**Kick-off memo: myoelectric hand prosthesis, right hand, adult medium size**

Our clinics fit forearm amputees who need one dependable hand for daily work: holding a glass, carrying a bag, steadying food. We need a myoelectric hand for them, covered by a soft five-fingered hand that a cosmetic glove goes over.

**Volume and price:** 1,000 a year in this size and side. It is a premium product.

**Targets**
- Pinch of 90 N between thumb and fingertips, enough to hold 2 kg by friction.
- Carries 20 kg on a handle with the fingers closed.
- Survives 100 N sideways on one fingertip.
- Takes an object 80 mm across, and closes from fully open within 1.2 s.
- Keeps its grip with no current, yet can be forced open by hand without damage.
- Mass 310 g with the soft hand, without the glove.
- At most 170 mm from wrist face to straight fingertips, and 90 mm across the knuckles.

**Fits onto**
- The socket's ring for a 50 mm wrist: 46 mm bore, 6 mm deep, with three radial M4 cone-point set screws 3.5 mm below its face. The prosthetist must be able to set the hand at any angle.
- A round four-pole plug on a loose lead inside the ring: plus, minus and two amplified muscle signals. Its panel half has an M8 x 0.5 thread.
- The socket's 7.2 V battery, which gives 29 W for the moment of a squeeze.

**Use:** indoors and out, and left in a parked car at 60 °C. The wearer must be able to switch it off at the hand. The prosthetist must be able to set the sensitivity of each muscle signal.

Processes and suppliers are open.

The designer's answer:

## What a 90 N pinch asks at the pivots

The fingertip pads lie 73 mm from the finger pivot, and meet the thumb's pad 54 mm from its own. The thumb turns at most 0.86 times as fast as the fingers. A 90 N pinch therefore needs no more than 90 × (0.073 + 0.86 × 0.054) = 10.8 N m at the finger pivot, thumb included. Holding 2 kg then takes a friction coefficient of 20 / (2 × 90) = 0.11.

The handle pulls along the hand. With the fingers closed and the handle at their very tips, 59 mm out, 200 N gives 11.8 N m. The drive need not lift this, only hold it.

## How many digits to drive, and with what

| Choice | Taken | Alternative | Why it loses |
|---|---|---|---|
| Motors | one for index, middle and thumb | one per digit | a motor with gearbox weighs 43 g; two more add 87 g to a 310 g hand |
| Thumb | linked to the fingers | fixed | the same finger swing opens only about 69 mm, under the 80 asked |
| Holding | reverse lock in the train | self-locking worm | at about 40% efficiency, in place of one 87% mesh, it leaves 5.5 N m of 11.9 |
| Force and speed | fixed ratio, current-limited motor | two-speed gearbox | on paper the bare mechanism reaches both targets without it |

Index and middle finger move as one, 21 mm apart. Ring and little finger exist only in the soft hand, where two bent wires tie them to the driven middle finger.

## From motor to fingertip

A 20 mm coreless motor and a 30:1 planetary gearbox stand upright in a 24 mm column. A bevel pair (10:30) turns the motion across the palm, a spur pair (10:37) follows, and a 10-tooth pinion drives a sector cut from a 47-tooth wheel. Together that is 30 × 3 × 3.7 × 4.7 = 1,565:1.

- **Torque:** at 4 A the motor gives about 15.5 mN m. Times 30 × 0.8, less 32 N mm of drag in the lock, that is 0.34 N m. Times 52.2 × 0.67 for the three meshes, it is about 11.9 N m at the fingers.
- **Speed:** 15,700 rpm / 1,565 is 60° a second. The 56.6° of travel takes 0.94 s.
- **Heat:** this torque is for the fraction of a second of a squeeze. The lock then holds and the motor rests.

The thumb hangs on a link between a pin 13 mm from the finger pivot and one 15 mm from the thumb pivot. One pin lies above its pivot and the other below, so the digits turn opposite ways.

## Holding the grip, and letting go by force

The lock is a coil spring in a hardened ring. The motor's side pulls the coil smaller, so that it turns. The fingers' side pushes it wider, so that it jams. The ring is pressed 0.04 mm tight into the aluminium head. At 60 °C the aluminium outgrows the steel by about 0.007 mm, so the ring stays tight.

A slip clutch sits behind the lock, on the cross shaft. Its wheel is squeezed between two bronze cones of 15° half angle by 540 N of disc springs. With friction of 0.11 in grease it slips at 2 × 540 × 0.11 × 6.64 mm / sin 15° = 3.05 N m, or 14.3 N m at the fingers. Flat faces of that size would slip at 0.8 N m. Even with all mesh losses counted ahead of the clutch, the gearbox then sees 0.44 N m, under its 0.5 N m peak.

At full opening a lug on the clutch meets a 3 mm pin, 6.3 mm from the shaft's axis. The clutch limits the drive's push on it to 3.05 / 0.0063 = 484 N, and neither sector, link nor thumb carries that. In closing, the rubber caps meet; there is no other stop.

## A light frame that needs its pivots

The digits turn in a U of 2 mm sheet, 30 mm wide. Open at the top, it is weak against a sideways knock. Each pivot therefore has a hard 26 mm sleeve that its screws clamp between the cheeks, and the finger pivot is also screwed to an ear of the drive head.

The fingers are 4 mm plates with a 5.6 mm round rib. Sideways, 100 N about 40 mm beyond the rib's bend puts 4,000 / 17.2 = 230 MPa in the rib alone. That is close to the yield of 6061, so the digits are 7075.

## Materials and processes at 1,000 a year

| Pieces | Material | Process, and what it asks |
|---|---|---|
| Wrist plate, housing, head | 6061-T6 | turned and milled; the head's bores for bearing and lock ring in one chucking |
| Frame | 6061-T6 sheet | laser-cut, folded at 5 mm inner radius, pivots reamed in line |
| Fingers, thumb | 7075-T6 | milled; edges rounded |
| Sector, spur gears, shafts | 16MnCr5 | hobbed, case-hardened, seats ground |
| Bevel pair | 16MnCr5 | metal injection moulded, bore and journals ground |
| Clutch cones, bushes | phosphor bronze | turned |
| Lock ring; driver and output | 100Cr6; 42CrMo4 | turned; ring hardened and ground |
| Module case and lid, gear guard | ABS | injection moulded with draft |
| Fingertip caps | NBR | pressed, stretched on and glued |
| Soft hand | silicone, 1.5 mm wall | pressed on a core |

Motor, gearbox, 695 ball bearings, disc springs, dowels, screws and connectors are bought.

## Wrist, board and wires

A hollow spigot goes into the socket's ring. A vee runs all round it for the three set screws, so the hand locks at any angle. The plug comes up inside its 42 mm bore.

The control board sits in a 31 x 25 mm module under the frame, with the off button at the back of the hand. The two gain trimmers lie under silicone plugs, which are reached with the soft hand off. One four-core cable runs from the wrist to the board, and two wires run from the board to the motor. No wire crosses a moving joint.

## Building and servicing it

The head is built upside down, so that each part of the lock drops in where it can be seen. The gearmotor and housing follow, then the bevel wheel, its shaft and the frame. The clutch is set on a torque gauge before it goes in. The fingers are pressed on one hub, with the thumb linked to them, and all three digits are laid in as a group. Module, wrist plate and gear guard follow, and the soft hand is tied on last. The module is welded shut and is changed as a unit.

## Check against the brief

| Target | Verdict |
|---|---|
| 90 N pinch, 2 kg | to be tested: the bare mechanism has 11.9 N m against 10.8, at assumed efficiencies, and soft hand and glove take some of it |
| 20 kg on a handle | the clutch holds, 14.3 N m against 11.8; the whole load path is to be proof-loaded |
| 100 N sideways | to be tested: about 230 MPa in a finger's rib, and an estimated 140 MPa in the frame's far cheek |
| 80 mm object | met: about 102 mm between bare pads, and 99 mm with the soft hand's two 1.5 mm walls |
| Closing in 1.2 s | 0.94 s at running speed on the bare mechanism; to be tested with the soft hand, which slows it |
| Grip without current | to be tested: the clutch passes at most 3.05 / 11.1 = 0.27 N m back to the lock, which is estimated to hold over 1 N m |
| Forced open | the clutch gives way at 14.3 N m until the hand is fully open; beyond that the stop pin takes the whole force. Digits and stop are to be tested |
| Socket's ring and plug | met: 46 mm spigot, 6 mm long, with its vee 3.5 mm down; M8 x 0.5 connector |
| Switching off, sensitivity | the button is drawn, and so are the holes over two trimmers; the trimmers and the rest of the board's circuit aren't in the model yet, and must be laid out and tested |
| 310 g | missed: the pieces add up to about 349 g |
| 170 x 90 mm | met: at most about 155 mm as the bent fingers open, about 78 mm across |
| 7.2 V, 29 W | met: 7.2 × 4 A |
| 60 °C | lock ring met; the rest to be tested |
| Indoors and out | not shown: the module is open round its sockets, so soft hand and glove must keep the rain out, or the sockets need a seal; a spray test has to tell |
| Cosmetic glove | the soft hand has its five fingers; the glove's fit is to be tried |
| Price | not costed |

Weak spots, and what each one needs:
- The hand is 39 g over its target, as I keep steel gears, a clutch and a lock. Before release, the soft hand's wall and the aluminium of wrist plate, housing and head must get thinner, as far as tear and load tests allow and at some cost in life and stiffness, and the clinics must agree to any excess that is left.
- The frame depends on tight pivot screws, so they get locking patches.
- A squeeze brings about 2.9 N m to a clutch that slips at 3.05, hence the torque gauge. That sets a new clutch only: an endurance run must show how far wear shifts it, and how often the nut must be reset.
- The small bevel teeth are highly loaded and need an endurance test.
- The muscle signals share the minus wire with the motor, so they read low by its voltage drop. The controller adds this back, and works it out from the current in the board's shunt.

The model still has the thicker soft hand and aluminium parts.

design.py (build123d, millimetres) builds the pieces and their assembly, and ends with product, the parts list, where each made piece names the folder of its shop programs. Its other words: bodies: what moves as one, the first standing still; joins: how the copies of a body hold; joints: a tree, each at 0 in the pose drawn; stops: copies that meet at the end of a range; loops: pins that close a linkage; couples: gears, screws, belts and cables; cables: drawn only; order: each copy with the way it comes from, and how far; show: about six seconds of the product at work; stands: false if it is held, hung or bolted down; mounted: what a wall, door or bench holds; beside: lies by the product; part_of: the larger machine; yearly: how many are made in a year; spec: the ratings, loads, sizes and flows of such a product; drives: what moves each axis; tools: tool points with their payload; unit: two parts of one bought reducer or screw; tolerances: datums, sizes and fits that matter, by piece. Part 1 of 3:

FILE: design.py
"""Single-motor myoelectric right hand, with its soft inner hand standing beside it."""

import functools
from math import acos, atan2, cos, degrees, hypot, pi, radians, sin, tan

from build123d import *


UP = (Align.CENTER, Align.CENTER, Align.MIN)
DOWN = (Align.CENTER, Align.CENTER, Align.MAX)
CUT = Mode.SUBTRACT
LEAD = 0.3  # lead-in chamfer of bores and shaft ends
PRESS = 0.03  # interference of a press fit
PLAY = 0.04  # clearance of a running fit
SLIP = 0.02  # clearance of a pin that locates, or is glued
SHRINK = 0.02  # by which a bush's bore closes when it is pressed in
STRETCH = 0.4  # of a rubber piece on its seat
DRAFT = 1
SHUT_OFF = 4  # lean of the faces on which a mould's halves shut


def polar(radius, angle, centre=(0, 0)):
    return centre[0] + radius * cos(radians(angle)), centre[1] + radius * sin(radians(angle))


def bearing_to(a, b):
    return degrees(atan2(b[1] - a[1], b[0] - a[0]))


def span(a, b):
    return hypot(b[0] - a[0], b[1] - a[1])


def seen_from(origin, point):
    return point[0] - origin[0], point[1] - origin[1], *point[2:]


# Gear train: module, teeth and profile shift, from the fingers back to the motor
SECTOR_MODULE, SECTOR_TEETH, CROSS_TEETH = 0.8, 47, 10
SPUR_MODULE, WHEEL_TEETH, SPUR_TEETH = 0.5, 37, 10
BEVEL_MODULE, BEVEL_WHEEL_TEETH, BEVEL_PINION_TEETH = 0.55, 30, 10
SHIFT, BEVEL_SHIFT, BACKLASH, PRESSURE_ANGLE, BEVEL_PRESSURE_ANGLE = 0.4, 0.3, 0.05, 20, 25
TIP_CUT = 0.15  # modules taken off the pinions' tips, which leaves them wide enough to be case-hardened
GEARBOX_RATIO = 30

# Axes across the palm, as (x, z)
BEVEL_AXIS = (0, 63.5)
SPUR_MESH, SECTOR_MESH = 66, 245  # directions to the cross shaft's mate, and from the sector to it
CROSS_AXIS = polar(-SPUR_MODULE * (WHEEL_TEETH + SPUR_TEETH) / 2, SPUR_MESH, BEVEL_AXIS)
FINGER_PIVOT = polar(-SECTOR_MODULE * (SECTOR_TEETH + CROSS_TEETH) / 2, SECTOR_MESH, CROSS_AXIS)
THUMB_PIVOT = (-30, 69)
CRANK, CRANK_ANGLE = 13, 120
LEVER, LEVER_ANGLE = 15, -35  # square to the link where the hand pinches
CRANK_PIN = polar(CRANK, CRANK_ANGLE, FINGER_PIVOT)
LEVER_PIN = polar(LEVER, LEVER_ANGLE, THUMB_PIVOT)
LINK_L = span(LEVER_PIN, CRANK_PIN)
CLOSED, OPENED = -12.6, 44

# Frame: a U of sheet. Corners of a cheek are (x, z, radius)
MID_Y, FRAME_W, SHEET, FLOOR_Z = -16, 30, 2, 33
BEND_R = 2.5 * SHEET  # the least that the hard temper bears
NEAR_Y, FAR_Y = MID_Y - FRAME_W / 2, MID_Y + FRAME_W / 2
FLOOR_FRONT, FLOOR_BACK = -13.5, 10
CHEEK = [(FLOOR_BACK, 48, 20), (12.2, 58, 15), (11.2, 65, 15), (11.4, 78.3, 5.5), (0, 78.3, 8), (-10.5, 72.4, 8), (-38, 73.4, 4.2)]
FRAME_SCREWS = [(-10.5, 47.2), (-7.2, 64.5)]
ACCESS_D = 4.9  # lets a frame screw's head through the near cheek
CHEEK_HOLES = [*[(*at, ACCESS_D) for at in FRAME_SCREWS], (2.5, 63.8, 4.2)]
FRAME_DOWEL, FRAME_DOWEL_D, FRAME_DOWEL_L = (6, 47.2), 3, 6
CHEEK_PIN_PLAY = 0.03  # of dowel and stop pin in the far cheek; in frame and head alike, their holes are reamed in one set-up with the bush's
PEG, PEG_D, PEG_L, PEG_PRESS = (8, 38.5), 2, 4, 0.02
GUARD_SCREWS_X, GUARD_SCREWS_Y = (-3, 6), -15.3

# Wrist plate. All heights count from its underside, which stands a spigot's length above the floor
PLATE_D, PLATE_T = 50, 5
GROOVE_D, GROOVE_Z, GROOVE_W = 47, 1.3, 2.5  # takes the cuff's bead
# Below the cuff, a hollow spigot goes into the socket's lamination ring. The ring's three M4 cone-point set screws are reached from outside,
# and draw the hand down by the spigot's vee at any angle. The socket's plug comes up inside the spigot, clear of the ring
SPIGOT_D, SPIGOT_BORE, SPIGOT_L, UNDER_Z, VEE_Z, VEE_DEPTH = 46, 42, 6, -2.5, -3.5, 0.9
POCKET_R, POCKET_Z, POCKET_WALL, POCKET_FILLET = 20.5, 3.4, 1.5, 3.2  # lightens the underside
CONNECTOR_AT, CONNECTOR_D, CONNECTOR_PITCH, CONNECTOR_L, CONNECTOR_FLANGE_T = (-11, -3.5), 8, 0.5, 3.7, 1
RECESS_D, RECESS_Z = 10, 1.5  # the seat of the connector's flange
FOOT_SINK_D, FOOT_HEAD_D = 7.5, 6.72

# Drive housing
COLUMN = (0, 11.5)
COLUMN_D, FOOT_R, FOOT_LAND, JOINT_Z = 24, 1.5, 0.5, 45
COLUMN_FLANGE_D, COLUMN_FLANGE_T = 31, 3.5
PILOT_D, PILOT_Z, FOOT_GAP = 22, 0.4, 0.1  # the pilot stands on the floor of its seat in the wrist plate
MOTOR_D, MOTOR_Z, MOTOR_L, GEARBOX_L, WELL_Z = 20, 4.4, 17, 14, 3.9
EASED_D, EASED_Z, EASED_RAMP = 21.4, (7, 33), 2  # the bore is eased between the lands that guide motor and gearbox
# The motor's plug drops through the well, and its two wires leave by a channel under the pilot and a slot in the wrist plate
WELL_D, CHANNEL_W, CHANNEL_H, CHANNEL_ANGLE, SLOT_END, MOTOR_WIRE_D = 8, 2.5, 2.9, 180, 16.7, 1
GROMMET_D, GROMMET_L, GROMMET_FROM, GROMMET_Z = 3, 5, 5.9, PILOT_Z + CHANNEL_H / 2  # the wrist plate shuts it in a wider length of the channel
FOOT_SCREWS = [polar(7, angle) for angle in (30, 140, 270)]  # uneven, so that the plate goes on one way only
FLANGE_R = 13.4
FLANGE_SCREWS = [polar(FLANGE_R, angle) for angle in (-35, 55, 135, 200)]
FLANGE_DOWEL, FLANGE_DOWEL_D, FLANGE_DOWEL_L = polar(FLANGE_R, 95), 2, 6
PAD_Y = FAR_Y - COLUMN[1]
FLAT_Y = PAD_Y + 0.2
GEARBOX_Z = MOTOR_Z + MOTOR_L
# The gearbox is screwed under a plate, whose two lugs lie in slots of the housing
MOUNT_Z, MOUNT_T, MOUNT_BORE, MOUNT_PLAY, MOUNT_HEAD_D, MOUNT_SINK_D = GEARBOX_Z + GEARBOX_L, 2, 11.5, 0.2, 4.48, 4.6
MOUNT_SCREWS, MOUNT_THREAD = [polar(7.75, angle) for angle in (90, 210, 330)], 4
LUGS, LUG_D = [polar(9.6, angle) for angle in (0, 180)], 3
MOUNT_FLOAT = 0.15  # under the lock ring, which keeps the plate in its slots
LOCK_Z = MOUNT_Z + MOUNT_T + MOUNT_FLOAT

# Drive head and its guard
HEAD_FLANGE_D, HEAD_FLANGE_Z, COLLAR_D, COLLAR_Z, HEAD_D = 32, 49.5, 22, 53.5, 20
PAD_BACK, PAD_LUG, PAD_FRONT, HEAD_FILLET = -5.5, -13.7, -10, 2.2
EAR_R, EAR_T, EAR_Z = 3.3, 4, 70.4  # the pad's ear, which the finger pivot is screwed to
PAD_SIDE = FINGER_PIVOT[0] + EAR_R
SHOULDER_R = 8.3  # behind the ear, the pad follows the guard's dome
HEAD_FOOT_Z = JOINT_Z - 3  # the end of its pilot
CHAMBER_R, CHAMBER_T, CHAMBER_D, CHAMBER_FILLET = 9.1, 5.3, 10.6, 2.1
BEARING_BORE, BEARING_D, BEARING_W, BEARING_LAND_D, BEARING_Z = 5, 13, 4, 7.6, 50.5  # ball bearing 695
CHAMBER_Z = BEARING_Z + BEARING_W
PAD_THREAD, PAD_DRILL = 4.7, 5.5  # depths of the M2.5 holes
DOME_WALL, DOME_SCREW_Y, DOME_SEAT, DOME_THREAD = 0.9, 7.3, 1.2, 4.5

# Reverse lock. Its ring also holds the pinion's lower bearing, under a web that carries the upper one
RING_D, RING_BORE, RING_WEB, RING_L = 15, BEARING_D, 1, BEARING_Z - LOCK_Z
RING_PRESS, RING_SHRINK = 0.04, 0.01  # its fit anchors the brake in a warm head too, and closes its bore, which is ground over size
LOWER_BEARING_Z = BEARING_Z - RING_WEB - BEARING_W
COIL_WIRE, COIL_PITCH, COIL_TURNS, TANG_R, TANG_L = 1, 1.02, 5.75, 1.1, 1.2
COIL_R = (RING_BORE - COIL_WIRE) / 2
CLAW_R, CLAW_Z, CLAW_H, CLAW_FILLET, LOCK_HUB_D = 5.3, 38.2, 6.9, 1, 5.8
CLAW_FACE = TANG_R + COIL_WIRE / 2 + 0.45  # from the axis: the claw's faces lie along the tangs, and meet them at the root
TANG_ANGLES, DOG, DOG_PLAY = (0, 360 * (COIL_TURNS % 1)), (115, 155), 8  # degrees; the driver frees the coil after 5, and meets the dog after 8
DRIVER_Z, DRIVER_DISC_T = MOUNT_Z + 0.2, 2.4
JOURNAL_D, JOURNAL_END = BEARING_BORE - SLIP, LOWER_BEARING_Z + 0.2  # glued in both bearings
SHAFT_D, SHAFT_FLAT = 4, 1.5  # the flat's distance from the axis

# Bevel pair: distances from the apex along each axis. The wheel's long hub reaches past the apex, and is pinned to its shaft there
PINION_TOE, PINION_HEEL, PINION_HUB_D = 5, 8.7, 6.2
BEVEL_FACE, BEVEL_TOE, BEVEL_BACK = 2.3, (5.1, 1.3), 5.2
BEVEL_TIP, BEVEL_RIM, BEVEL_BACK_R = (8.5, 2.4), (8, 3.7), 6.6  # corners of its half section, which turns inside the guard's dome
BEVEL_HUB_D, BEVEL_HUB_END, WHEEL_PIN_D, WHEEL_PIN_L = 7.5, -2.8, 1.5, 8
# The wheel's back runs on the bush, which is pressed in flush with the pad; its step passes the thrust on to the frame's far cheek
BUSH_D, BUSH_SEAT_D, BUSH_BORE, BUSH_OUT, BUSH_LEAD = 7, 8, 4.02, 5.4, 0.2
BEVEL_END_PLAY, SPUR_END_PLAY = 0.03, 0.2
BUSH_IN = -PAD_Y - BEVEL_BACK - BEVEL_END_PLAY
SPUR_W = 7.9
SPUR_FROM = -PAD_Y + BUSH_OUT + SPUR_END_PLAY

# Cross shaft and slip clutch: distances from the shaft's far end. The wheel is squeezed between two bronze cones, which run in the gears' grease
CROSS_L, CROSS_D, CROSS_FLATS, CROSS_PINION_W = 25.8, 6, 5, 9.4
FLATS_PLAY = 0.08  # across the flats, which only drive; the round sides centre the cones
CROSS_Y = MID_Y + CROSS_L / 2
CROSS_TURN = SECTOR_MESH + 180 / CROSS_TEETH
NUT_FROM, NUT_T, NUT_AF, NUT_PITCH, NUT_THREAD_L = 0.7, 2.5, 8, 0.5, 4.2
WHEEL_W, CONE_D, CONE_ANGLE, CONE_L = 7.5, 14.2, 15, 3.4  # the cones' mouth, half angle and depth in the wheel
CLUTCH_HUB_OUT, PRESSURE_OUT, PRESSURE_RIM_D, PRESSURE_RIM_T = 0.5, 0.8, 15.4, 0.5
DISC_D, DISC_BORE, DISC_T, DISC_CONE, DISCS = 15, 6.2, 0.7, 0.12, 4  # in series
SHIM_D, SHIM_BORE, SHIM_T = 12, 6.1, 0.8  # a pack of DIN 988 rings, picked so that the hub stands within 0.1 of its place when the nut is set
CLUTCH_HUB_FROM = NUT_FROM + NUT_T
WHEEL_FROM = CLUTCH_HUB_FROM + CLUTCH_HUB_OUT
PRESSURE_FROM = WHEEL_FROM + WHEEL_W - CONE_L
SHIM_FROM = WHEEL_FROM + WHEEL_W + PRESSURE_OUT
DISC_FROM = SHIM_FROM + SHIM_T
CROSS_PINION = DISC_FROM + DISCS * (DISC_T + DISC_CONE)
# Open stop: a lug on the clutch's hub meets a pin in head and frame, so that neither sector, link nor thumb takes the blow
STOP_R, STOP_ANGLE, STOP_D, STOP_L, STOP_DEPTH = 6.3, 100, 3, 10, 5
STOP_LUG_R, STOP_LUG_H, STOP_LUG_SPAN, STOP_SEAT_D = 5, 1.6, 58, 3.1  # the span in degrees from the pin's middle
STOP_PIN = polar(STOP_R, STOP_ANGLE, CROSS_AXIS)
AXLE_D, AXLE_THREAD, AXLE_THREAD_L, RELIEF_D, RELIEF_W = 3.5, 2.5, 4, 1.9, 0.9
AXLE_HEAD_D, AXLE_HEAD_T, AXLE_SOCKET, AXLE_SOCKET_DEPTH = 8.5, 1.5, 2, 1.3

# Digits. Corners of the index finger are (x, z, radius); the middle finger is its mirror image
DIGITS_W, FINGER_T, FINGER_EDGE, ROOT_R = 25, 4, 1, 7
TIP_Z, TIP_H, CAP_MOUTH = 127.3, 5, -28.5
TOE_X, TOE = -26, 16  # from here the tips turn toward each other, so that both pads meet the thumb's
FINGER_BACK = [(8.2, 90, 40), (0.2, 113.3, 5), (-22.5, TIP_Z + TIP_H / 2, 5), (CAP_MOUTH, TIP_Z + TIP_H / 2, 0.5)]
FINGER_FRONT = [(CAP_MOUTH, TIP_Z - TIP_H / 2, 0.5), (-24.3, TIP_Z - TIP_H / 2, 4), (-6.2, 109.8, 9), (-2.8, 99, 25), (-5.6, 84, 8)]
RIB_D, RIB_PATH, RIB_BEND = 5.6, [(2.6, 94), (-3.4, 112), (-19.5, 124.3)], 7
# Thumb, root to tip: x, z, lean of the section, depth, width of its back. The rib toward the palm is a step narrower on each side
THUMB_ROWS = [(-30.5, 69, 85, 7.6, 24), (-38, 70.5, 72, 7.6, 21), (-45, 74.2, 52, 7.6, 14), (-51.5, 80.3, 40, 7.4, 9.4),
              (-56.5, 87, 33, 7.4, 8), (-60.5, 94, 20, 6.6, 7.2), (-62.6, 101, 6, 5.4, 6.6)]
THUMB_STEP = 1.2
THUMB_BARREL_R, FORK_R, FORK_SLOT, FORK_FLOOR = 5.2, 3.8, 2.7, 8.5
FORK_NEAR, FORK_FAR = 3, 5  # from the link's middle: the sector passes the thin cheek, and the thick one grips the pressed pin
# Caps and the tongues that they are glued on, mouth to tip: distance, offset toward the back, depth, width
FINGER_CAP_ROWS = [(0, 0, 7.4, 7), (1.5, 0, 8.2, 8.4), (5, 0.1, 8.6, 9.2), (10, 0.7, 7.4, 9), (13.5, 1.5, 5.2, 7.8), (14.5, 1.7, 3.4, 6.2)]
THUMB_CAP_ROWS = [(-1, 0, 7, 8.6), (1.5, 0, 7.4, 11.4), (5, 0, 7.4, 13.8), (10, 0.9, 5.8, 14.8), (14, 1.7, 3.8, 10.6), (15.5, 1.9, 2.2, 5.6)]
FINGER_TONGUE_ROWS = [(CAP_MOUTH - TOE_X, 0, TIP_H, FINGER_T), (6, 0, TIP_H, FINGER_T), (12.5, 1.1, 2.8, FINGER_T)]
THUMB_TONGUE_ROWS = [(0, 0.4, 4.4, 6.4), (5, 0.7, 3.4, 10.2), (10, 1.2, 2.4, 11.6), (13, 1.5, 1.8, 8.2)]
THUMB_CAP_SLANT, CAP_STRETCH = 22, 0.2  # of its mouth; by which a pocket is smaller than its tongue
HUB_SEAT_D, HUB_NECK_D, HUB_D, HUB_W = 10.5, 11.6, 13, 3.3
SECTOR_T, SECTOR_SPAN, EYE_R, YOKE_T = 5, (-3.5, 6.5), 3.6, 1.5  # the span in pitches from the tooth in mesh
SECTOR_W, RIM_R, RIM_END = 9, 15.4, 5.5  # the wide rim, and the pitch at which it ends
SECTOR_WINDOWS, SECTOR_WINDOW_D = [polar(11.5, angle) for angle in (-10, 30)], 5.5
LINK_T, LINK_W, LINK_SLEEVE_D = 2.5, 9, 6
LINK_SLEEVE_L = DIGITS_W - 2 * FINGER_T - SECTOR_T - YOKE_T
LINK_HOLLOW, LINK_HOLLOW_R = (18.8, -1.8), 8  # its deepest point, where it passes the hub
PIN_D, PIN_HEAD_D, PIN_HEAD_T = 4, 5.4, 0.6
PIN_OUT, PIN_THREAD_L, PIN_PITCH, PIN_NUT_AF, PIN_NUT_T, PIN_SLOT = 2.8, 3.6, 0.5, 7, 2.2, 0.6  # the cross pin's far end
# Each pivot is a hard sleeve, clamped between the cheeks by the screws of a pin that is a little short
PIVOT_D, PIVOT_L, PIVOT_THREAD_L, SLEEVE_D, SLEEVE_L = 4.5, FRAME_W - 0.4, 7, 7, FRAME_W - 2 * SHEET
PIVOT_BUSH_D, PIVOT_BUSH_L, PIVOT_FLANGE_D, PIVOT_FLANGE_T = 8.5, 5, 10, 0.4

# Wire guard: corners as (x, z). It arches over the sector's teeth, and is welded under a plate that the module's screws hold.
# Its top stands 0.4 off the sector's smooth hub, which props it when the hand is leant on
WIRE_D, WIRE_Y, WIRE_SIDES, WIRE_BEND = 2.2, -20.8, (-2, 2), 3.3
LEDGE_T, LEDGE_L, LEDGE_X = 3.5, 10, (-16, 9)
STRAP_T, STRAP_X, STRAP_Y = 1, (-5.5, 8.5), (-24, -12.8)
STRAP_Z = FLOOR_Z - LEDGE_T - STRAP_T
WIRE_Z = STRAP_Z - WIRE_D / 2
WIRE_PATH = [(-27.6, 48), (-17.4, WIRE_Z), (14.8, WIRE_Z), (19.2, 61.5), (14.2, 72.2)]

# Control module: places on it are (x, z) from its middle
MODULE_W, MODULE_H, MODULE_DEPTH, MODULE_R, WALL, LID_T = 31, 25, 10, 3, 1.3, 1.5
MODULE_AT, RIM_Y = (-5, FLOOR_Z - MODULE_H / 2), FAR_Y - MODULE_DEPTH
STEP_DEPTH, STEP_H = 5, 4
ARM_T, ARM_H, ARM_L, ARM_GAP, ARM_R = 3.5, 8, 19, 1.5, 1.5
TAB_W, TAB_T, TAB_TOP, TAB_R = 5.5, 2.4, 41.2, 2.6
TAB_X = PEG[0] - MODULE_AT[0] - 1.1
BUTTON_AT, BUTTON_D, BUTTON_L, BUTTON_TRAVEL = (-4.6, (MODULE_H - ARM_H) / 2), 5, 5.5, 0.4  # depth, height
TRIMMERS, PLUG_D, PLUG_T, PLUG_SINK, PLUG_STEM_D = [(-8.7, -2), (5.5, -2)], 8, 0.8, 0.5, 5
LID_RIBS_X = (-12.4, -0.8)
BOARD_W, BOARD_H, BOARD_T, BOARD_R, BOARD_NOTCH = 27.8, 21.8, 1, 1.6, (3.5, 6)
BOARD_DEPTH = STEP_DEPTH - WALL
POSTS, CASE_POSTS, POST_D = [(-11.5, 8.6), (8, 8.6), (-11.5, -8.6), (11.5, -8.6)], [(-2.5, 9), (8, 8.6)], 2
# Locking sockets of 2 mm pitch on the board's back: place, poles, turn
SUPPLY_SOCKET, MOTOR_SOCKET = ((-10, -1.2), 4, 90), ((-9.2, 7.6), 2, 0)
BUTTON_PADS = (8, 2)  # where the button's lead is soldered through the board
SOCKET_PITCH, SOCKET_ENDS, SOCKET_T, SOCKET_H, SOCKET_FLOOR, PLUG_L = 2, 3.2, 5.2, 6.5, 1.5, 6.5

# Inner hand. A ring of its control cage has twelve points: five over the back, from index to
# little finger, three over the palm, three round the ball of the thumb, one under the index
SHELL_AT = (62, 56)  # level with its place on the wrist plate
SHELL_WALL = 1.5
CUFF_D, CUFF_H, WRIST_CAGE_R = 55, 7, 28.2
BEAD_D = GROOVE_D - 1.5  # stretched into the wrist plate's groove
TIE_D, TIE_T, TIE_W, TIE_Z = 52, 1.2, 1.8, 1.6  # the twine's groove, over the bead
PALM_RINGS = {
    20: [(13, -26), (23, -15), (26, 0), (23, 14), (13, 24), (-1, 28), (-15, 24), (-25, 13), (-28, -1), (-25, -15), (-15, -26), (-1, -29)],
    31: [(15, -33), (23, -17), (24, -1), (22, 14), (14, 26), (-3, 30), (-17, 23), (-25, 10), (-29, -4), (-27, -19), (-18, -32), (-3, -34)],
    44: [(15, -37), (24, -19), (22, 1), (20, 19), (15, 35), (-7, 36), (-18, 22), (-24, 7), (-35, -5), (-37, -21), (-24, -33), (-6, -37)],
    57: [(16, -39), (27, -19), (21, 3), (19, 22), (15, 41), (-9, 40), (-16, 22), (-24, 8), (-44, 0), (-57, -19), (-38, -34), (-10, -39)],
    72: [(17, -40), (25, -19), (21, 4), (19, 23), (16, 43), (-9, 43), (-14, 23), (-22, 8), (-48, 2), (-60, -17), (-44, -33), (-19, -39)]}
CROTCH = (-24, MID_Y, 76)
KNUCKLES = [(16, -40, 86), (17, -17, 87), (16, 5, 86), (12, 23, 83), (13, 42, 82), (-8, 42, 82), (-9, 23, 88), (-9, 5, 93), (-12, -16, 94), (-13, -39, 88)]
# Digits, root to tip: x, y, z, lean, half depth, half width
SHELL_FINGERS = [
    [(-3, -27, 100, 12, 10.5, 9.5), (-6, -27, 116, 25, 10, 9.5), (-13, -27, 124, 42, 9, 9), (-23, -27, 134, 45, 8, 8.5), (-33, -27, 143, 45, 6.5, 7)],
    [(3, -6, 100, 15, 11, 9.3), (-2, -6, 117, 30, 10.5, 9.3), (-9, -6, 125, 55, 9, 9), (-22, -6, 132, 58, 7.5, 8.5), (-35, -6, 141, 55, 6, 6.5)],
    [(5, 14.5, 97, 8, 10, 8.7), (3, 14.5, 111, 25, 10, 8.7), (-6, 14.5, 121, 50, 8.5, 8.5), (-18, 14.5, 129, 52, 7, 8), (-29, 14.5, 138, 48, 5.5, 6)],
    [(2, 33, 92, 10, 8.5, 7.7), (0, 33, 102, 28, 8.5, 7.7), (-7, 33, 110, 48, 7.5, 7.5), (-16, 33, 117, 55, 7, 7), (-26, 33, 122, 58, 5, 5.5)]]
SHELL_THUMB = [(-50, MID_Y, 83, 24, 9.5, 10), (-57, MID_Y, 95, 20, 9, 10), (-59, MID_Y, 104, 12, 9.5, 11), (-62, MID_Y, 112, 22, 8, 10.5), (-68, MID_Y, 119, 35, 4, 5.5)]
# The soft wire that shapes ring and little finger: corners of each leg as (x, z)
CORE_D, CORE_BEND, CORE_SEAT, CORE_X, CORE_ROOT_Z = 1.6, 10, 6, 2.5, 88
CORE_LEGS = [[(-24, 134), (-6.5, 121), (CORE_X, 110), (CORE_X, CORE_ROOT_Z)], [(-21.5, 119.5), (-7, 110), (CORE_X, 97), (CORE_X, CORE_ROOT_Z)]]
CORE_Y = [rows[0][1] for rows in SHELL_FINGERS[2:]]
# A second wire is welded along its ring finger, and ends in a boss beside the driven middle finger, which so takes both soft fingers along.
# The half turn of each wire is glued in a wall that joins palm and back under the web
CARRIER_Y, CARRIER_ROOT_Z, CARRIER_BOSS_D, CORE_WALL_T, CORE_WALL_H = (0.3, CORE_Y[0] - CORE_D), 92, 4.8, 2.5, 14
RING_KNUCKLE = CORE_LEGS[0][2]
CARRIER_LEGS = [[(-1, 112), (CORE_X, 101), (CORE_X, CARRIER_ROOT_Z)], [polar(8, bearing_to(RING_KNUCKLE, CORE_LEGS[0][1]), RING_KNUCKLE), RING_KNUCKLE, (CORE_X, CARRIER_ROOT_Z)]]
# Folds of the thumb's web, top to bottom, as (x, z)
FOLD_D, FOLD_PROUD = 3, 0.7
FOLDS = [[(-27, 76), (-34, 74), (-39, 67), (-37, 56)], [(-22, 75), (-29, 72), (-33, 64), (-29, 52)], [(-18, 74), (-24, 70), (-27, 61), (-22, 49)],
         [(-14, 73), (-19, 68), (-21, 59), (-16, 48)], [(-11, 71), (-14, 66), (-15, 60), (-11, 52)]]


# ---------------------------------------------------------------- sketches

def half_section(points):
    """The half section (r, z) of a turned piece."""
    with BuildSketch(Plane.XZ) as sketch:
        Polygon(*points, align=None)
    return sketch.sketch


def outline(corners, plane=Plane.XY):
    """A polygon whose corners (x, y, radius) are rounded where they have a radius."""
    with BuildSketch() as sketch:
        Polygon(*[c[:2] for c in corners], align=None)
        for x, y, *radius in corners:
            if radius:
                fillet(sketch.vertices().sort_by_distance((x, y, 0))[0], radius[0])
    return plane * sketch.sketch


def tangent_points(a, ra, b, rb, side):
    """Where a belt over two circles touches them, on the left (1) or right (-1) going from a to b."""
    angle = bearing_to(a, b) + side * degrees(acos((ra - rb) / span(a, b)))
    return polar(ra, angle, a), polar(rb, angle, b)


def arm(a, ra, b, rb):
    """Two eyes and the web between their tangents."""
    (p, q), (s, t) = tangent_points(a, ra, b, rb, -1), tangent_points(a, ra, b, rb, 1)
    with BuildSketch() as sketch:
        with BuildLine():
            Line(p, q)
            ThreePointArc(q, polar(rb, bearing_to(a, b), b), t)
            Line(t, s)
            ThreePointArc(s, polar(ra, bearing_to(b, a), a), p)
        make_face()
    return sketch.sketch


def fan(radius, start, end):
    with BuildSketch() as sketch:
        with BuildLine():
            CenterArc((0, 0), radius, start, end - start)
            Polyline(polar(radius, end), (0, 0), polar(radius, start))
        make_face()
    return sketch.sketch


def flatted(d, flat, both=False):
    """A round section with a flat toward +y, or two flats."""
    with BuildSketch() as sketch:
        Circle(d / 2)
        with Locations(*[(0, side * (flat + d / 2)) for side in ((1, -1) if both else (1,))]):
            Rectangle(d, d, mode=CUT)
    return sketch.sketch


def tip_radius(module, teeth, shift):
    return module * (teeth / 2 + 1 + shift - (TIP_CUT if shift > 0 else 0))


def flank(module, teeth, shift, pressure_angle=PRESSURE_ANGLE):
    """(radius, angle from the tooth's middle) along an involute flank, root to tip."""
    pitch, pressure = module * teeth / 2, radians(pressure_angle)
    base, root, tip = pitch * cos(pressure), pitch - module * (1.25 - shift), tip_radius(module, teeth, shift)
    thick = module * (pi / 2 + 2 * shift * tan(pressure)) - BACKLASH
    involute = lambda angle: tan(angle) - angle
    half = lambda r: degrees(thick / (2 * pitch) + involute(pressure) - involute(acos(min(base / r, 1))))
    return [(r, half(r)) for r in (root + (tip - root) * k / 5 for k in range(6))]


def toothed(points, teeth):
    """A gear's section from one flank; a tooth stands on +x."""
    with BuildSketch() as sketch:
        with BuildLine():
            for k in range(teeth):
                at, step = 360 * k / teeth, 360 / teeth
                rise, fall = [polar(r, at - a) for r, a in points], [polar(r, at + a) for r, a in points[::-1]]
                Spline(*rise)
                ThreePointArc(rise[-1], polar(points[-1][0], at), fall[0])
                Spline(*fall)
                ThreePointArc(fall[-1], polar(points[0][0], at + step / 2), polar(points[0][0], at + step - points[0][1]))
        make_face()
    return sketch.sketch


def spur(module, teeth, shift):
    return toothed(flank(module, teeth, shift), teeth)


def bevel(teeth, mate, shift, distance):
    """The section of a straight bevel gear at a distance from its apex, from the teeth on its back cone."""
    cone, length = atan2(teeth, mate), BEVEL_MODULE * hypot(teeth, mate) / 2
    back = BEVEL_MODULE * teeth / 2 / cos(cone)
    points = []
    for r, angle in flank(BEVEL_MODULE, teeth / cos(cone), shift, BEVEL_PRESSURE_ANGLE):
        points.append((distance * tan(cone + atan2(r - back, length)), angle / cos(cone)))
    return Plane.XY.offset(distance) * toothed(points, teeth)


def cross_shaft_section():
    """The half section of the cross shaft without its teeth: M6 x 0.5 at the far end, and a thrust face at the near one."""
    r, b = CROSS_D / 2, AXLE_D / 2
    return [(b + LEAD, 0), (r - LEAD, 0), (r, LEAD), (r, CROSS_L), (b + LEAD, CROSS_L), (b, CROSS_L - LEAD), (b, LEAD)]


def seat(d, bottom, top, lead=LEAD):
    """What a reamer and its countersinks take out between two faces."""
    r = d / 2
    with BuildPart() as part:
        revolve(half_section([(0, bottom), (r + lead, bottom), (r, bottom + lead), (r, top - lead), (r + lead, top), (0, top)]), Axis.Z)
    return part.part


# ---------------------------------------------------------------- wrist and drive column

def plate_pocket():
    """It leaves the web whole under the column, the wires' slot and the connector."""
    with BuildSketch() as sketch:
        Circle(POCKET_R)
        with Locations(COLUMN):
            Circle(PILOT_D / 2 + POCKET_WALL, mode=CUT)
        with Locations(CONNECTOR_AT):
            Circle(RECESS_D / 2 + POCKET_WALL, mode=CUT)
            Rectangle(PLATE_D, PLATE_D, align=(Align.MAX, Align.MIN), mode=CUT)
        Polygon(CONNECTOR_AT, COLUMN, (CONNECTOR_AT[0], COLUMN[1]), align=None, mode=CUT)
        offset(amount=-POCKET_FILLET)
        offset(amount=POCKET_FILLET)
    return sketch.sketch


def spigot_vee():
    """Corners (r, z) of the set screws' groove, from the bottom."""
    r = (SPIGOT_D - PLAY) / 2
    return [(r, VEE_Z - VEE_DEPTH), (r - VEE_DEPTH, VEE_Z), (r, VEE_Z + VEE_DEPTH)]


def make_wrist_plate():
    r, spigot, bore = PLATE_D / 2, (SPIGOT_D - PLAY) / 2, SPIGOT_BORE / 2
    with BuildPart() as part:
        revolve(half_section([
            (0, UNDER_Z), (bore, UNDER_Z), (bore, LEAD - SPIGOT_L), (bore + LEAD, -SPIGOT_L), (spigot - LEAD, -SPIGOT_L), (spigot, LEAD - SPIGOT_L),
            *spigot_vee(), (spigot, 0), (r - LEAD, 0), (r, LEAD), (r, GROOVE_Z), (GROOVE_D / 2, GROOVE_Z),
            (GROOVE_D / 2, GROOVE_Z + GROOVE_W), (r, GROOVE_Z + GROOVE_W), (r, PLATE_T - LEAD), (r - LEAD, PLATE_T), (0, PLATE_T)]), Axis.Z)
        extrude(Plane.XY.offset(UNDER_Z) * plate_pocket(), POCKET_Z - UNDER_Z, dir=(0, 0, 1), mode=CUT)
        with Locations((*COLUMN, PLATE_T)):
            Cylinder(PILOT_D / 2, PLATE_T - PILOT_Z, align=DOWN, mode=CUT)
            Cone(PILOT_D / 2, PILOT_D / 2 + LEAD, LEAD, align=DOWN, mode=CUT)
        with BuildSketch(Plane.XY.offset(PILOT_Z)):
            SlotCenterPoint(polar(SLOT_END / 2, CHANNEL_ANGLE, COLUMN), COLUMN, CHANNEL_W)
        extrude(amount=PLATE_T, mode=CUT)
        with Locations((*CONNECTOR_AT, PLATE_T)):
            CounterBoreHole(CONNECTOR_D / 2, RECESS_D / 2, PLATE_T - RECESS_Z)
        with Locations(*[Location((x + COLUMN[0], y + COLUMN[1], UNDER_Z), (180, 0, 0)) for x, y in FOOT_SCREWS]):
            CounterSinkHole(1.7, FOOT_SINK_D / 2, counter_sink_angle=90)
    return part.part


def eased_bore():
    """Corners (r, z) of the housing's eased length, from the top."""
    bottom, top = EASED_Z
    return [(MOTOR_D / 2, top), (EASED_D / 2, top - EASED_RAMP), (EASED_D / 2, bottom + EASED_RAMP), (MOTOR_D / 2, bottom)]


def make_drive_housing():
    r, flange, bore, pilot = COLUMN_D / 2, COLUMN_FLANGE_D / 2, MOTOR_D / 2, (PILOT_D - PLAY) / 2
    sole, foot, under = PLATE_T + FOOT_GAP, PLATE_T + FOOT_LAND, JOINT_Z - COLUMN_FLANGE_T
    with BuildPart() as part:
        with BuildSketch(Plane.XZ):
            with BuildLine():
                Polyline((r, foot + FOOT_R), (r, under), (flange - LEAD, under), (flange, under + LEAD), (flange, JOINT_Z - LEAD), (flange - LEAD, JOINT_Z),
                         (bore + LEAD, JOINT_Z), (bore, JOINT_Z - LEAD), *eased_bore(), (bore, WELL_Z), (WELL_D / 2, WELL_Z), (WELL_D / 2, PILOT_Z),
                         (pilot - LEAD, PILOT_Z), (pilot, PILOT_Z + LEAD), (pilot, sole), (r + FOOT_R, sole), (r + FOOT_R, foot))
                RadiusArc((r + FOOT_R, foot), (r, foot + FOOT_R), FOOT_R)
            make_face()
        revolve(axis=Axis.Z)
        with Locations((0, FLAT_Y, under)):  # clears the frame
            Box(COLUMN_FLANGE_D, 10, COLUMN_FLANGE_T, align=(Align.CENTER, Align.MAX, Align.MIN), mode=CUT)
        with Locations(*[(x, y, under) for x, y in FLANGE_SCREWS]):
            Cylinder(1.25, COLUMN_FLANGE_T, align=UP, mode=CUT)
        with Locations((*FLANGE_DOWEL, under)):
            Cylinder((FLANGE_DOWEL_D - PEG_PRESS) / 2, COLUMN_FLANGE_T, align=UP, mode=CUT)
        with Locations(*[(x, y, MOUNT_Z) for x, y in LUGS]):
            Cylinder(LUG_D / 2, JOINT_Z - MOUNT_Z, align=UP, mode=CUT)
        with Locations(*[(x, y, PILOT_Z) for x, y in FOOT_SCREWS]):
            Cylinder(1.5, WELL_Z - PILOT_Z, align=UP, mode=CUT)
        with BuildSketch(Plane.XY.offset(PILOT_Z)):
            for width, start in ((CHANNEL_W, 0), (GROMMET_D, GROMMET_FROM + LEAD)):
                SlotCenterPoint(polar(PILOT_D / 2, CHANNEL_ANGLE), polar(start, CHANNEL_ANGLE), width)
        extrude(amount=CHANNEL_H, mode=CUT)
    return part.part


def make_motor_plate():
    with BuildPart() as part:
        with BuildSketch():
            Circle((MOTOR_D - MOUNT_PLAY) / 2)
            with Locations(*LUGS):
                Circle((LUG_D - MOUNT_PLAY) / 2)
            Circle(MOUNT_BORE / 2, mode=CUT)
        extrude(amount=MOUNT_T)
        with Locations(*[(x, y, MOUNT_T) for x, y in MOUNT_SCREWS]):
            CounterSinkHole(1.1, MOUNT_SINK_D / 2, counter_sink_angle=90)
    return part.part


def head_plan(d, front, z):
    """A round step of the head, with the pad that carries the frame."""
    with BuildSketch() as sketch:
        Circle(d / 2)
        with Locations((front, PAD_Y)):
            Rectangle(PAD_SIDE - front, -PAD_Y, align=(Align.MIN, Align.MIN))
        with Locations((0, PAD_Y)):
            Rectangle(2 * d, d, align=(Align.CENTER, Align.MAX), mode=CUT)
        corners = [v for v in sketch.vertices() if abs(hypot(v.X, v.Y) - d / 2) < 1e-6 and PAD_Y + 1 < v.Y < -1]
        fillet(corners, HEAD_FILLET)
    return Plane.XY.offset(z) * sketch.sketch


def chamber_plan():
    """The room of the bevel pair."""
    with BuildSketch() as sketch:
        Circle(CHAMBER_R)
        with Locations((0, PAD_BACK)):
            Rectangle(HEAD_D, CHAMBER_T, align=(Align.CENTER, Align.MIN), mode=Mode.INTERSECT)
        fillet(sketch.vertices(), CHAMBER_FILLET)
        Circle(CHAMBER_D / 2)
    return sketch.sketch


def cheek_crown():
    """The top of the pad, from the upper frame screw over the bush to the ear, as (x, z)."""
    screw = FRAME_SCREWS[1]
    with BuildSketch() as sketch:
        add(arm(FINGER_PIVOT, EAR_R, screw, screw[0] - PAD_FRONT))
        Polygon((PAD_FRONT, COLLAR_Z), (PAD_SIDE, COLLAR_Z), (PAD_SIDE, FINGER_PIVOT[1]), FINGER_PIVOT, screw, (PAD_FRONT, screw[1]), align=None)
    return sketch.sketch


def make_drive_head():
    top, spigot = BEVEL_AXIS[1], (MOTOR_D - PLAY) / 2
    pad = Plane.XZ.offset(-PAD_Y)
    with BuildPart() as part:
        revolve(half_section([(0, HEAD_FOOT_Z), (spigot - LEAD, HEAD_FOOT_Z), (spigot, HEAD_FOOT_Z + LEAD), (spigot, JOINT_Z), (0, JOINT_Z)]), Axis.Z)
        extrude(head_plan(HEAD_FLANGE_D, PAD_LUG, JOINT_Z), HEAD_FLANGE_Z - JOINT_Z)
        extrude(head_plan(COLLAR_D, PAD_FRONT, HEAD_FLANGE_Z), COLLAR_Z - HEAD_FLANGE_Z)
        extrude(head_plan(HEAD_D, PAD_FRONT, COLLAR_Z), top - COLLAR_Z)
        extrude(pad * cheek_crown(), PAD_BACK - PAD_Y, dir=(0, 1, 0))
        with Locations((0, PAD_Y + EAR_T, EAR_Z)):  # room for the ear screw's head
            Box(HEAD_D, HEAD_D, HEAD_D, align=(Align.CENTER, Align.MIN, Align.MIN), mode=CUT)
        with BuildSketch(pad.offset(-EAR_T)):
            with Locations(BEVEL_AXIS):
                Rectangle(HEAD_D, HEAD_D, align=(Align.MIN, Align.MIN))
                Circle(SHOULDER_R, mode=CUT)
        extrude(amount=-HEAD_D, mode=CUT)
        revolve(half_section([
            (0, HEAD_FOOT_Z), (RING_D / 2 + LEAD, HEAD_FOOT_Z), (RING_D / 2, HEAD_FOOT_Z + LEAD), (RING_D / 2, BEARING_Z), (BEARING_D / 2 + LEAD, BEARING_Z),
            (BEARING_D / 2, BEARING_Z + LEAD), (BEARING_D / 2, CHAMBER_Z), (0, CHAMBER_Z)]), Axis.Z, mode=CUT)
        extrude(Plane.XY.offset(CHAMBER_Z) * chamber_plan(), top - CHAMBER_Z, mode=CUT)
        for at, d in (*((screw, 2.7) for screw in FLANGE_SCREWS), (FLANGE_DOWEL, FLANGE_DOWEL_D + SLIP)):
            with Locations((*at, HEAD_FLANGE_Z)):
                Cylinder(d / 2, HEAD_FLANGE_Z - JOINT_Z, align=DOWN, mode=CUT)
        with Locations((0, DOME_SCREW_Y, top)):
            Cylinder(1, DOME_THREAD, align=DOWN, mode=CUT)
            Cylinder(0.8, DOME_THREAD + 1, align=DOWN, mode=CUT)
        with Locations(pad):
            with Locations(BEVEL_AXIS):
                Cylinder(BUSH_SEAT_D / 2, PAD_BACK - PAD_Y, align=DOWN, mode=CUT)
                Cone(BUSH_SEAT_D / 2, BUSH_SEAT_D / 2 + BUSH_LEAD, BUSH_LEAD, align=DOWN, mode=CUT)
            with Locations(*FRAME_SCREWS, CROSS_AXIS):
                Cylinder(1.25, PAD_THREAD, align=DOWN, mode=CUT)
                Cylinder(1.025, PAD_DRILL, align=DOWN, mode=CUT)
            with Locations(FRAME_DOWEL):
                Cylinder((FRAME_DOWEL_D - PEG_PRESS) / 2, FRAME_DOWEL_L - SHEET + LEAD, align=DOWN, mode=CUT)
                Cylinder(FRAME_DOWEL_D / 2 - 0.1, FRAME_DOWEL_L - 1, align=DOWN, mode=CUT)
            with Locations(STOP_PIN):
                Cylinder((STOP_D - PEG_PRESS) / 2, STOP_DEPTH + LEAD, align=DOWN, mode=CUT)
                Cylinder(STOP_D / 2 - 0.1, STOP_DEPTH + 1, align=DOWN, mode=CUT)
            with Locations(FINGER_PIVOT):
                Cylinder(1.6, EAR_T, align=DOWN, mode=CUT)
    return part.part


def make_gear_guard():
    r = HEAD_D / 2
    with BuildPart() as part:
        Sphere(r, arc_size1=0, align=None)
        with BuildPart(mode=CUT):
            Sphere(r - DOME_WALL, rotation=(0, 0, -90))
            with BuildSketch():  # the boss round the screw's well
                with Locations((0, DOME_SCREW_Y + 3)):
                    SlotCenterToCenter(6, 6.8, rotation=90)
            extrude(amount=r, taper=-DRAFT, mode=CUT)
        with BuildSketch(Plane.XY.offset(DOME_SEAT)):
            with Locations((0, DOME_SCREW_Y + 3)):
                SlotCenterToCenter(6, 4.4, rotation=90)
        extrude(amount=r, taper=-DRAFT, mode=CUT)
        with Locations((0, DOME_SCREW_Y)):
            Hole(1.1)
        split(bisect_by=Plane.XZ.offset(-PAD_BACK), keep=Keep.BOTTOM)
    return part.part


# ---------------------------------------------------------------- reverse lock and gears

def make_lock_ring(stock=0):
    """Stock is what the grinder takes off its bore and its seat."""
    r, b, lead = (RING_D + RING_PRESS) / 2 + stock, (RING_BORE + RING_SHRINK) / 2 - stock, LEAD + stock
    with BuildPart() as part:
        revolve(half_section([(b + lead, 0), (r, 0), (r, RING_L - lead), (r - lead, RING_L), (CHAMBER_D / 2, RING_L), (CHAMBER_D / 2, RING_L - RING_WEB),
                              (b, RING_L - RING_WEB), (b, lead)]), Axis.Z)
    return part.part


def make_lock_spring():
    """The driver's posts wind the coil smaller, so that it turns; the output's claw swells it against the ring."""
    end, height = 360 * COIL_TURNS, COIL_PITCH * COIL_TURNS
    with BuildPart() as part:
        with BuildLine() as coil:
            Helix(COIL_PITCH, height, COIL_R)
        with BuildSketch(Plane(coil.line @ 0, z_dir=coil.line % 0)):
            Circle(COIL_WIRE / 2)
        sweep(path=coil.line, is_frenet=True)
        for at, way, angle in ((0, -1, 0), (1, 1, end)):
            start, heading, inward = coil.line @ at, (coil.line % at) * way, -Vector(*polar(1, angle))
            with BuildLine() as tang:
                bend = TangentArc(start, start + (heading + inward) * TANG_R, tangent=heading)
                Line(bend @ 1, bend @ 1 + inward * TANG_L)
            with BuildSketch(Plane(start, z_dir=heading)):
                Circle(COIL_WIRE / 2)
            sweep(path=tang.line)
    return part.part


def output_plan():
    """The hub, the claw that stands between the spring's tangs, and the dog that the driver turns."""
    with BuildSketch() as sketch:
        Circle(CLAW_R)
        with Locations((CLAW_FACE, -CLAW_FACE)):
            Rectangle(CLAW_R, CLAW_R, align=(Align.MIN, Align.MAX), mode=Mode.INTERSECT)
        add(fan(CLAW_R, *DOG))
        Circle(LOCK_HUB_D / 2)
        fillet([v for v in sketch.vertices() if hypot(v.X, v.Y) < CLAW_R - 1 and abs(v.Y) > 1], CLAW_FILLET)
    return sketch.sketch


def make_lock_output():
    with BuildPart() as part:
        extrude(output_plan(), CLAW_H)
        chamfer(part.edges().group_by(Axis.Z)[0], LEAD)
        with Locations((0, 0, CLAW_H)):
            Cylinder(LOCK_HUB_D / 2, LOWER_BEARING_Z - CLAW_Z - CLAW_H, align=UP)
        extrude(flatted(SHAFT_D + PLAY, SHAFT_FLAT + PLAY / 2), LOWER_BEARING_Z - CLAW_Z, mode=CUT)
        with Locations((0, 0, LOWER_BEARING_Z - CLAW_Z)):
            Cone(SHAFT_FLAT, SHAFT_D / 2 + LEAD, SHAFT_D / 2 + LEAD - SHAFT_FLAT, align=DOWN, mode=CUT)
    return part.part


def driver_plan():
    """Two posts, each from a tang to the dog. The output's hub runs between them."""
    with BuildSketch() as sketch:
        add(fan(CLAW_R, TANG_ANGLES[0], DOG[0] - DOG_PLAY))
        add(fan(CLAW_R, DOG[1] + DOG_PLAY, TANG_ANGLES[1]))
        Circle((LOCK_HUB_D + PLAY) / 2, mode=CUT)
        fillet([v for v in sketch.vertices() if hypot(v.X, v.Y) < CLAW_R - 1 and v.X < 0 < v.Y - 0.1], CLAW_FILLET + 0.1)
    return sketch.sketch


def make_lock_driver():
    with BuildPart() as part:
        Cylinder(CLAW_R, DRIVER_DISC_T, align=UP)
        extrude(Plane.XY.offset(DRIVER_DISC_T) * driver_plan(), CLAW_Z + CLAW_H - DRIVER_Z - DRIVER_DISC_T)
        chamfer(part.edges().group_by(Axis.Z)[-1], LEAD)
        extrude(flatted(SHAFT_D + PLAY, SHAFT_FLAT + PLAY / 2), DRIVER_DISC_T, mode=CUT)
        Cone(SHAFT_D / 2 + 0.1, SHAFT_FLAT, SHAFT_D / 2 + 0.1 - SHAFT_FLAT, align=UP, mode=CUT)
    return part.part


def make_bevel_pinion(stock=0):
    """The apex is the origin; the shaft runs along +z. Stock is what the grinder takes off its journal and its tail."""
    shoulder, flat, end = BEVEL_AXIS[1] - CHAMBER_Z, BEVEL_AXIS[1] - JOURNAL_END, BEVEL_AXIS[1] - CLAW_Z - 0.2
    r, tail = JOURNAL_D / 2 + stock, (SHAFT_D - SLIP) / 2 + stock
    with BuildPart() as part:
        loft([bevel(BEVEL_PINION_TEETH, BEVEL_WHEEL_TEETH, BEVEL_SHIFT, d) for d in (PINION_TOE, PINION_HEEL)], ruled=True)
        revolve(half_section([(0, PINION_HEEL), (PINION_HUB_D / 2, PINION_HEEL), (PINION_HUB_D / 2, shoulder), (r, shoulder), (r, flat - LEAD), (r - LEAD, flat),
                              (tail, flat), (tail, end - LEAD), (tail - LEAD, end), (0, end)]), Axis.Z)
        with Locations((0, -SHAFT_FLAT, flat)):
            Box(2 * SHAFT_D, SHAFT_D, end - flat, align=(Align.CENTER, Align.MAX, Align.MIN), mode=CUT)
    return part.part


def bevel_wheel_blank():
    """The wheel's dish, as if its teeth had no gaps."""
    with BuildPart() as part:
        revolve(half_section([(0, BEVEL_FACE), (BEVEL_TOE[0] - LEAD, BEVEL_FACE), BEVEL_TOE, (BEVEL_TIP[0] - 0.1, BEVEL_TOE[1]), BEVEL_TIP, BEVEL_RIM,
                              (BEVEL_BACK_R, BEVEL_BACK), (0, BEVEL_BACK)]), Axis.Z)
    return part.part

def make_bevel_wheel(stock=0, drilled=True):
    """The apex is the origin; the back lies toward +z. Stock is what the grinder takes off its bore."""
    hub = BEVEL_FACE - BEVEL_HUB_END
    with BuildPart() as part:
        loft([bevel(BEVEL_WHEEL_TEETH, BEVEL_PINION_TEETH, -BEVEL_SHIFT, d) for d in (1, BEVEL_BACK + 1)], ruled=True)
        add(bevel_wheel_blank(), mode=Mode.INTERSECT)
        with BuildSketch(Plane.XY.offset(BEVEL_FACE)):
            Circle(BEVEL_HUB_D / 2)
        extrude(amount=-hub, taper=DRAFT)
        add(seat(SHAFT_D - 2 * stock, BEVEL_HUB_END, BEVEL_BACK, lead=0.2 + stock), mode=CUT)
        if drilled:
            Cylinder(WHEEL_PIN_D / 2, WHEEL_PIN_L, rotation=(0, 90, 0), mode=CUT)
    return part.part


def make_bevel_shaft(stock=0, drilled=True):
    """The bevel pair's apex is the origin. Stock is what the grinder takes off its journal."""
    r = (SHAFT_D - SLIP) / 2 + stock
    with BuildPart() as part:
        revolve(half_section([(0, BEVEL_HUB_END), (r - LEAD, BEVEL_HUB_END), (r, BEVEL_HUB_END + LEAD), (r, SPUR_FROM), (0, SPUR_FROM)]), Axis.Z)
        extrude(Plane.XY.offset(SPUR_FROM) * spur(SPUR_MODULE, SPUR_TEETH, SHIFT), SPUR_W)
        if drilled:
            Cylinder(WHEEL_PIN_D / 2, WHEEL_PIN_L, rotation=(0, 90, 0), mode=CUT)
    return part.part


def make_shaft_bush():
    """Carries the bevel shaft, and is the pilot of the frame."""
    r, fit, b = (BUSH_D - PLAY) / 2, (BUSH_SEAT_D + PRESS) / 2, BUSH_BORE / 2
    with BuildPart() as part:
        revolve(half_section([(b + 0.2, -BUSH_IN), (fit - LEAD, -BUSH_IN), (fit, LEAD - BUSH_IN), (fit, 0), (r, 0), (r, BUSH_OUT - LEAD), (r - LEAD, BUSH_OUT),
                              (b + 0.2, BUSH_OUT), (b, BUSH_OUT - 0.2), (b, 0.2 - BUSH_IN)]), Axis.Z)
    return part.part


def make_cross_shaft():
    with BuildPart() as part:
        revolve(half_section(cross_shaft_section()), Axis.Z)
        with BuildSketch(Plane.XY.offset(CROSS_PINION)):
            add(spur(SECTOR_MODULE, CROSS_TEETH, SHIFT))
            Circle(AXLE_D / 2, mode=CUT)
        extrude(amount=CROSS_PINION_W)
        with Locations((0, (CROSS_FLATS + CROSS_D) / 2), (0, -(CROSS_FLATS + CROSS_D) / 2)):
            Box(CROSS_D, CROSS_D, CROSS_PINION, align=UP, mode=CUT)
    return part.part


def clutch_bore():
    return flatted(CROSS_D + PLAY, (CROSS_FLATS + FLATS_PLAY) / 2, both=True)


def cone_radius(depth):
    """Of a clutch cone, so deep in the wheel."""
    return CONE_D / 2 - depth * tan(radians(CONE_ANGLE))


def stop_lug():
    """Its hollow face lies on the stop pin when the hand is open."""
    met = STOP_ANGLE - CROSS_TURN - OPENED * SECTOR_TEETH / CROSS_TEETH
    with BuildSketch() as sketch:
        add(fan(CONE_D / 2, met - STOP_LUG_SPAN, met))
        Circle(STOP_LUG_R, mode=CUT)
        with Locations(polar((STOP_SEAT_D - STOP_D) / 2, met + 90, polar(STOP_R, met))):
            Circle(STOP_SEAT_D / 2, mode=CUT)
    return sketch.sketch


def make_clutch_hub():
    """The nut bears on z = 0, inside the stop's lug."""
    end = CLUTCH_HUB_OUT + CONE_L
    with BuildPart() as part:
        revolve(half_section([(0, 0), (CONE_D / 2, 0), (CONE_D / 2, CLUTCH_HUB_OUT), (cone_radius(CONE_L), end), (0, end)]), Axis.Z)
        extrude(stop_lug(), STOP_LUG_H, dir=(0, 0, -1))
        extrude(clutch_bore(), end, mode=CUT)
    return part.part


def make_clutch_wheel(stock=0):
    """Stock is what the grinder takes off its two cones."""
    mouth, waist = CONE_D / 2 - stock, cone_radius(WHEEL_W / 2) - stock
    with BuildPart() as part:
        extrude(spur(SPUR_MODULE, WHEEL_TEETH, -SHIFT), WHEEL_W)
        revolve(half_section([(0, 0), (mouth, 0), (waist, WHEEL_W / 2), (mouth, WHEEL_W), (0, WHEEL_W)]), Axis.Z, mode=CUT)
    return part.part


def make_pressure_plate():
    """The sliding cone; the disc springs press on its back, through the shims."""
    end = CONE_L + PRESSURE_OUT
    with BuildPart() as part:
        revolve(half_section([(0, 0), (cone_radius(CONE_L), 0), (CONE_D / 2, CONE_L), (CONE_D / 2, end), (0, end)]), Axis.Z)
        with Locations((0, 0, end)):
            Cylinder(PRESSURE_RIM_D / 2, PRESSURE_RIM_T, align=DOWN)
        extrude(clutch_bore(), end, mode=CUT)
    return part.part


def make_axle(stock=0):
    """The cross shaft runs on it. Its head bears on z = 0. Stock is what the grinder takes off its journal."""
    head, r, thread, end = AXLE_HEAD_D / 2, (AXLE_D - PLAY) / 2 + stock, AXLE_THREAD / 2, -FRAME_W - AXLE_THREAD_L
    with BuildPart() as part:
        revolve(half_section([(0, end), (thread - LEAD, end), (thread, end + LEAD), (thread, -FRAME_W - RELIEF_W), (RELIEF_D / 2, -FRAME_W - RELIEF_W),
                              (RELIEF_D / 2, -FRAME_W), (r - 0.1, -FRAME_W), (r, 0.1 - FRAME_W), (r, 0), (head, 0),
                              (head, AXLE_HEAD_T - 0.6), (head - 0.9, AXLE_HEAD_T), (0, AXLE_HEAD_T)]), Axis.Z)
        with BuildSketch(Plane.XY.offset(AXLE_HEAD_T)):
            RegularPolygon(AXLE_SOCKET / 2, 6, major_radius=False)
        extrude(amount=-AXLE_SOCKET_DEPTH, mode=CUT)
        with Locations((0, 0, AXLE_HEAD_T)):  # room for the broach's chips
            Cylinder(AXLE_SOCKET / 2 - 0.025, AXLE_SOCKET_DEPTH + LEAD, align=DOWN, mode=CUT)
    return part.part


# ---------------------------------------------------------------- frame and digits

def cheek_outline():
    foot = FLOOR_Z + SHEET + BEND_R
    return outline([(FLOOR_FRONT, foot), (FLOOR_BACK, foot), *CHEEK])


def make_frame():
    """Symmetric about y = 0, but for its holes."""
    half, outer = FRAME_W / 2, SHEET + BEND_R
    with BuildPart() as part:
        with BuildSketch(Plane.YZ.offset(FLOOR_FRONT)):
            with Locations((0, FLOOR_Z + 2 * outer)):
                RectangleRounded(FRAME_W, 4 * outer, outer)
                RectangleRounded(FRAME_W - 2 * SHEET, 4 * outer - 2 * SHEET, BEND_R, mode=CUT)
            with Locations((0, FLOOR_Z + outer)):
                Rectangle(2 * FRAME_W, FRAME_W, align=(Align.CENTER, Align.MIN), mode=CUT)
        extrude(amount=FLOOR_BACK - FLOOR_FRONT)
        for offset in (half, SHEET - half):
            extrude(Plane.XZ.offset(offset) * cheek_outline(), SHEET, dir=(0, 1, 0))
        with Locations(Plane.XZ.offset(half)):
            for at, d in ((FINGER_PIVOT, PIVOT_D), (THUMB_PIVOT, PIVOT_D), (CROSS_AXIS, AXLE_D)):
                with Locations(at):
                    Cylinder(d / 2, FRAME_W, align=DOWN, mode=CUT)
            for x, z, d in CHEEK_HOLES:
                with Locations((x, z)):
                    Cylinder(d / 2, SHEET, align=DOWN, mode=CUT)
        with Locations(Plane.XZ.offset(-half)):
            for at, d in ((BEVEL_AXIS, BUSH_D), (FRAME_DOWEL, FRAME_DOWEL_D + CHEEK_PIN_PLAY), (STOP_PIN, STOP_D + CHEEK_PIN_PLAY), (PEG, PEG_D - PEG_PRESS),
                          *((screw, 2.7) for screw in FRAME_SCREWS)):
                with Locations(at):
                    Cylinder(d / 2, 2 * SHEET, align=UP, mode=CUT)
            with Locations(BEVEL_AXIS):  # clears the root of the bush's step
                Cone(BUSH_D / 2 + BUSH_LEAD, BUSH_D / 2, BUSH_LEAD, align=UP, mode=CUT)
        with Locations(*[(x, GUARD_SCREWS_Y - MID_Y, FLOOR_Z) for x in GUARD_SCREWS_X]):
            Cylinder(1, SHEET, align=UP, mode=CUT)
    return part.part


def finger_outline():
    back, front = ([seen_from(FINGER_PIVOT, c) for c in corners] for corners in (FINGER_BACK, FINGER_FRONT))
    start, end = tangent_points((0, 0), ROOT_R, back[0], 0, -1)[0], tangent_points((0, 0), ROOT_R, front[-1], 0, 1)[0]
    with BuildSketch() as sketch:
        with BuildLine():
            Polyline(start, *[c[:2] for c in back + front], end)
            ThreePointArc(end, (0, -ROOT_R), start)
        make_face()
        for x, y, radius in back + front:
            fillet(sketch.vertices().sort_by_distance((x, y, 0))[0], radius)
    return sketch.sketch


def tip_planes(rows, toe):
    """The planes of a cap's or tongue's sections: z toward the tip, x toward the back; they step aside by the toe angle."""
    return [Plane((back, (z + TOE_X - CAP_MOUTH) * tan(radians(toe)), z), x_dir=(1, 0, 0)) for z, back, _, _ in rows]


def tongue(rows, toe=0, less=0):
    """A digit's tip or, with less, the pocket that is stretched over it."""
    with BuildPart() as part:
        for plane, (_, _, depth, width) in zip(tip_planes(rows, toe), rows):
            with BuildSketch(plane):
                RectangleRounded(depth - less, width - less, min(FINGER_EDGE, 0.4 * depth) - less / 2)
        loft(ruled=True)
    return part.part


def rib_spine():
    """Of the round rib along both sides of a finger."""
    with BuildLine() as spine:
        FilletPolyline(*[seen_from(FINGER_PIVOT, p) for p in RIB_PATH], radius=RIB_BEND)
    return spine.wire()


def make_finger():
    """The index finger; its tip turns toward -z."""
    path = [seen_from(FINGER_PIVOT, p) for p in RIB_PATH]
    mouth = Plane(seen_from(FINGER_PIVOT, (CAP_MOUTH, TIP_Z)), x_dir=(0, 1, 0), z_dir=(-1, 0, 0))
    with BuildPart() as part:
        extrude(finger_outline(), FINGER_T / 2, both=True)
        fillet(part.edges().group_by(Axis.Z)[0] + part.edges().group_by(Axis.Z)[-1], FINGER_EDGE)
        split(bisect_by=mouth.offset(CAP_MOUTH - TOE_X), keep=Keep.BOTTOM)
        add(mouth * tongue(FINGER_TONGUE_ROWS, TOE))
        with BuildSketch(Plane(path[0], x_dir=(0, 0, 1), z_dir=Vector(path[1]) - Vector(path[0]))):
            Circle(RIB_D / 2, mode=Mode.ADD)
        sweep(path=rib_spine())
        for end, before in ((path[0], path[1]), (path[-1], path[-2])):
            with Locations(Plane(end, z_dir=Vector(end) - Vector(before))):
                Sphere(RIB_D / 2, arc_size1=0, align=None)
        add(seat(HUB_SEAT_D, -FINGER_T / 2, FINGER_T / 2), mode=CUT)
        with Locations(polar(CRANK, CRANK_ANGLE)):
            add(seat(PIN_D + SLIP, -FINGER_T / 2, FINGER_T / 2), mode=CUT)
    return part.part


def make_middle_finger():
    with BuildPart() as part:
        mirror(make_finger(), Plane.XY)
    return part.part


def thumb_plane(row):
    """The plane of a section of the thumb: z toward the tip, x toward the back of the thumb."""
    x, y, lean = seen_from(THUMB_PIVOT, row)[:3]
    return Plane((x, y, 0), x_dir=polar(1, 180 + lean), z_dir=polar(1, 90 + lean))


def symmetric(half, plane):
    """A section from the corners (x, y, radius) of its half at +y, from +x to -x."""
    return outline([*half, *[(x, -y, *radius) for x, y, *radius in half[::-1]]], plane)
